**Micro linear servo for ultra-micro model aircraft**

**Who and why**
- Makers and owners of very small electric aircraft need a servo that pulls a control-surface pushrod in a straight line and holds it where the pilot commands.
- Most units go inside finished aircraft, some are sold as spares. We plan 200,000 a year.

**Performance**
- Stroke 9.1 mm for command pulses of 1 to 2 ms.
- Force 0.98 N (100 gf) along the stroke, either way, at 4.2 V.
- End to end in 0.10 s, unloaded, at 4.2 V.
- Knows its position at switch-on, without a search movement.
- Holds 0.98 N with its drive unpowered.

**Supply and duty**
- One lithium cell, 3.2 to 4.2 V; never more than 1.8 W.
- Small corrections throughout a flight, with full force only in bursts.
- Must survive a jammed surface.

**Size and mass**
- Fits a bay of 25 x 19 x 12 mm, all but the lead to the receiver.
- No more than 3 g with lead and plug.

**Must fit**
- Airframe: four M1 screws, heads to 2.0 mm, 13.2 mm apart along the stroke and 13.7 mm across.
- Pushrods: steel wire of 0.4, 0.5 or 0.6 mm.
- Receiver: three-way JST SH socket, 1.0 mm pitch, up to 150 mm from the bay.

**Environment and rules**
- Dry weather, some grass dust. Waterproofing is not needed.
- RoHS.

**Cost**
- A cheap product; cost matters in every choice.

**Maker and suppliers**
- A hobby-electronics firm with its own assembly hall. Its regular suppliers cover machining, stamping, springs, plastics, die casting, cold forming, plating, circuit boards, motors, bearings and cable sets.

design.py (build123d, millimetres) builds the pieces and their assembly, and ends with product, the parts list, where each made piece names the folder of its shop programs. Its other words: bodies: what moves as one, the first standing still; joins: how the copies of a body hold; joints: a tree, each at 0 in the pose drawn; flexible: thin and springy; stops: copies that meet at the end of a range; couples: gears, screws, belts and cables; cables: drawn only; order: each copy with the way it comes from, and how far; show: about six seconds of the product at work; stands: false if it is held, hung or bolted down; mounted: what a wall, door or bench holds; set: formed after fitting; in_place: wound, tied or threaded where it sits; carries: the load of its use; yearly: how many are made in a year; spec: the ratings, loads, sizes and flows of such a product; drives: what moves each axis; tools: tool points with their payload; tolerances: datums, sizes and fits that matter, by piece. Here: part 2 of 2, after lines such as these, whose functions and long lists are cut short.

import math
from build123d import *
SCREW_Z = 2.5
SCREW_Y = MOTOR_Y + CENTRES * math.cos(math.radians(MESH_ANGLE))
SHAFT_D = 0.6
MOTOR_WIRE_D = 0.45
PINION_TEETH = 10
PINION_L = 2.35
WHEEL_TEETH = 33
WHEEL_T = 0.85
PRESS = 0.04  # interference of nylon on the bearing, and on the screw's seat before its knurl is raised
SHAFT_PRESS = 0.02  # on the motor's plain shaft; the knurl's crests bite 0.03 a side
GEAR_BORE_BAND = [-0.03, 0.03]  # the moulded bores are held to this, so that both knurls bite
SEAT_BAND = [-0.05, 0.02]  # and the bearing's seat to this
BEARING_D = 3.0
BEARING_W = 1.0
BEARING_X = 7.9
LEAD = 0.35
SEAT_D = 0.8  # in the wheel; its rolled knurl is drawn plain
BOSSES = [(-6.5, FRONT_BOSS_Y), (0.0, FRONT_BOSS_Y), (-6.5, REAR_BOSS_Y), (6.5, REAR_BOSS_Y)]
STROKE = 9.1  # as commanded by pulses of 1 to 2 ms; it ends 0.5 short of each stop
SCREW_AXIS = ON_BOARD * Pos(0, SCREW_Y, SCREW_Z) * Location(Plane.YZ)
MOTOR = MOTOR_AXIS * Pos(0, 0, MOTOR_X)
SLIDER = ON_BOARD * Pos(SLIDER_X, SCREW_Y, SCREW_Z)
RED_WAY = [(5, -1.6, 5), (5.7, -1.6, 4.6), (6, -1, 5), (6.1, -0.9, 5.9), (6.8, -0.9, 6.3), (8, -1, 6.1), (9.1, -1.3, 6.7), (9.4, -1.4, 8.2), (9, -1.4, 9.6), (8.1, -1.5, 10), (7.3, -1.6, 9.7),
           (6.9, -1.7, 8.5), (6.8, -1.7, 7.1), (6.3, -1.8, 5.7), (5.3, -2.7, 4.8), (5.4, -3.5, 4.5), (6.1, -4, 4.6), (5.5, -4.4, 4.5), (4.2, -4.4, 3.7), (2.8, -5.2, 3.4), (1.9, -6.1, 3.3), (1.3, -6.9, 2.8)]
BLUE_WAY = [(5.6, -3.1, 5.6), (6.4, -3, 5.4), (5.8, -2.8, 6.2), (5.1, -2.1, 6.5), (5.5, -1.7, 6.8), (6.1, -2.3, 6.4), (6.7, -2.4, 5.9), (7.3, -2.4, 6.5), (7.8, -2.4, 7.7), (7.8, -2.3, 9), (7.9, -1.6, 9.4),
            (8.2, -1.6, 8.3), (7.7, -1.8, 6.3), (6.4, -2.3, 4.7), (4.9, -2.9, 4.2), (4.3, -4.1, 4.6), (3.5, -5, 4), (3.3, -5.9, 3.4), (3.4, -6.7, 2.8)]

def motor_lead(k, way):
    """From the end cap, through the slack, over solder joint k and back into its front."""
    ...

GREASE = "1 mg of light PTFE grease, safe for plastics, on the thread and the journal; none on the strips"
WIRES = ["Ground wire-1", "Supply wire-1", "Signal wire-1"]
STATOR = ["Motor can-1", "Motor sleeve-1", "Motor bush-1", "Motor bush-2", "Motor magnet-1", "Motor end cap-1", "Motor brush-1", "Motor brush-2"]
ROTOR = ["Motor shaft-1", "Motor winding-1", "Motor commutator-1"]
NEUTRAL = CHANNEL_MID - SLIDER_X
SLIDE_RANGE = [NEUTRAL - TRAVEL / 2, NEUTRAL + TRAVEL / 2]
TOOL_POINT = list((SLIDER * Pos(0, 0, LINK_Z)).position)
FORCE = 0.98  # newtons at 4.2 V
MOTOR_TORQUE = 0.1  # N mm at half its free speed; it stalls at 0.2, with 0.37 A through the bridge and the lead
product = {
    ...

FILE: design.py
    "joins": [
        ["Carbon strip-1", "Board-1", "glue"],  # the cured ink bonds by itself
        ["Collector strip-1", "Board-1", "glue"],  # the cured ink bonds by itself
        ["Motor can-1", "Frame-1", "press"],
        ["Motor can-1", "Frame-1", "glue"],  # a drop of adhesive between the hoops
        ["Bearing outer ring-1", "Frame-1", "press"],  # against the wall
        ["Frame-1", "Bearing outer ring-1", "stake"],
        ["Pinion-1", "Motor shaft-1", "press"],  # on the knurl, down to the floor of its bore
        ["Wheel-1", "Lead screw-1", "press"],  # on the knurl, against the shoulder
        ["Collar-1", "Lead screw-1", "glue"],  # thread locker
        ["Slider-1", "Wiper-1", "stake"],
        ["Solder joint-1", "Board-1", "solder"],
        ["Solder joint-2", "Board-1", "solder"],
        *[[wire, "Board-1", "solder"] for wire in WIRES],  # the stripped ends stand in plated holes; each wire is drawn lying on its pad
        ["Strain relief-1", "Board-1", "glue"],
    ],
    "joints": [
        {"name": "stroke", "type": "slide", "on": "base", "moves": "slider", "at": list(SLIDER.position), "axis": [1, 0, 0], "range": SLIDE_RANGE},
        {"name": "lead screw", "type": "hinge", "on": "base", "moves": "screw", "at": list((SCREW_AXIS * Pos(0, 0, BEARING_X + BEARING_W / 2)).position), "axis": [1, 0, 0]},
        {"name": "motor", "type": "hinge", "on": "base", "moves": "rotor", "at": list(MOTOR.position), "axis": [1, 0, 0]},
    ],
    "stops": [{"joint": "stroke", "at": end, "between": ["Slider-1", "Frame-1"]} for end in SLIDE_RANGE],
    "couples": [
        {"follows": "lead screw", "drive": "stroke", "ratio": -360 / LEAD, "between": ["Lead screw-1", "Slider-1"]},
        {"follows": "motor", "drive": "lead screw", "ratio": -WHEEL_TEETH / PINION_TEETH, "between": ["Pinion-1", "Wheel-1"]},
    ],
    "drives": [{"joint": "stroke", "by": ["Motor can-1", "Motor shaft-1"], "rated": FORCE, "peak": 1.8, "speed": STROKE / 0.10}],
    "tools": [{"on": "Slider-1", "at": TOOL_POINT, "payload_kg": 0.1}],
    # One rail: 3.2 to 4.2 V from the receiver, 0.42 A at most, through the plug (1 A) and the red Supply wire to J1.2, back from J1.1 on the brown Ground wire.
    # Command: pulses of 1 to 2 ms on the orange Signal wire (J1.3), to the controller U1.
    # Motor: the H-bridge Q1 to Q4 (0.46 A) drives it from J2 through its red and blue leads.
    # Position: the wiper bridges the carbon and collector strips (RV1), which U1 reads on the board itself.
    "cables": [
        {"d": MOTOR_WIRE_D, "finish": "#e0201a plastic", "through": motor_lead(0, RED_WAY)},
        {"d": MOTOR_WIRE_D, "finish": "#12408f plastic", "through": motor_lead(1, BLUE_WAY)},
    ],
    "order": [
        {"group": "carriage", "steps": [{"put": ["Wiper-1"]}, {"put": ["Slider-1"], "from": [0, 0, 1], "travel": 1.5}]},
        {"group": "motor", "steps": [{"put": STATOR + ROTOR}, {"put": ["Pinion-1"], "from": [-1, 0, 0], "travel": 5}]},
        {"group": "mechanism", "steps": [
            {"put": ["Frame-1"]},
            {"put": ["@carriage"], "from": [0, 0, -1], "travel": 8},
            {"put": ["Lead screw-1"], "from": [1, 0, 0], "travel": 22, "grease": GREASE},  # it is wound through the slider
            {"put": ["Bearing outer ring-1", "Bearing inner ring-1"], "from": [1, 0, 0], "travel": 5},  # pressed by its outer ring, then staked in
            {"put": ["Collar-1"], "from": [1, 0, 0], "travel": 5},
            {"put": ["@motor"], "from": [1, 0, 0], "travel": 24},  # pushed by the can's rim, with a slit sleeve
            {"put": ["Wheel-1"], "from": [-1, 0, 0], "travel": 4},  # rolled into the free pinion before it meets its seat, then pressed with the screw's tip on an anvil
        ]},
        {"put": ["Board-1"]},
        *[{"put": [strip], "from": [0, 0, 1], "travel": 3} for strip in ("Collector strip-1", "Carbon strip-1")],  # printed in place before the parts are soldered
        {"put": ["@mechanism"], "from": [0, 0, 1], "travel": 8},
        {"put": [f"Frame screw-{k + 1}" for k in range(len(BOSSES))], "from": [0, 0, -1], "travel": 5},
        {"put": ["Solder joint-1", "Solder joint-2"], "from": [0, -0.5, 1], "travel": 5},
        {"put": [*WIRES, "Plug housing-1", "Plug contact-1", "Plug contact-2", "Plug contact-3"], "from": [0, 0, 1], "travel": 12},
        {"put": ["Strain relief-1"], "in_place": "poured"},
    ],
    "show": [
        {"move": {"stroke": NEUTRAL + STROKE / 2}, "seconds": 1.2},
        {"move": {"stroke": NEUTRAL - STROKE / 2}, "seconds": 2},
        {"move": {"stroke": NEUTRAL + STROKE / 4}, "seconds": 1.6},
        {"move": {"stroke": 0}, "seconds": 1},
    ],
    "tolerances": {
        "Pinion": {"features": [{"at": [0, 0, PINION_L / 2], "d": SHAFT_D - SHAFT_PRESS, "size": GEAR_BORE_BAND}]},
        "Wheel": {"features": [{"at": [0, 0, WHEEL_T / 2], "d": SEAT_D - PRESS, "size": GEAR_BORE_BAND}]},
        "Frame": {"features": [{"at": [BEARING_X + BEARING_W / 2, SCREW_Y, SCREW_Z], "d": BEARING_D - PRESS, "size": SEAT_BAND}]},
    },
    "carries": [{"on": ["Slider-1"], "newtons": FORCE, "way": [1, 0, 0]}],
    "stands": False,
    "mounted": ["Board-1"],
    "spec": {
        "grams": 2.3,
        "size": [None, None, 8.2],
        "volts": 4.2,
        "watts": 1.8,
        "work": [{"drive": "motor", "by": "motor", "out": "stroke", "travel": STROKE, "newtons": FORCE, "rated": MOTOR_TORQUE}],
        "loads": [{"on": "Slider-1", "newtons": FORCE, "way": [-1, 0, 0], "at": TOOL_POINT}],
    },
}
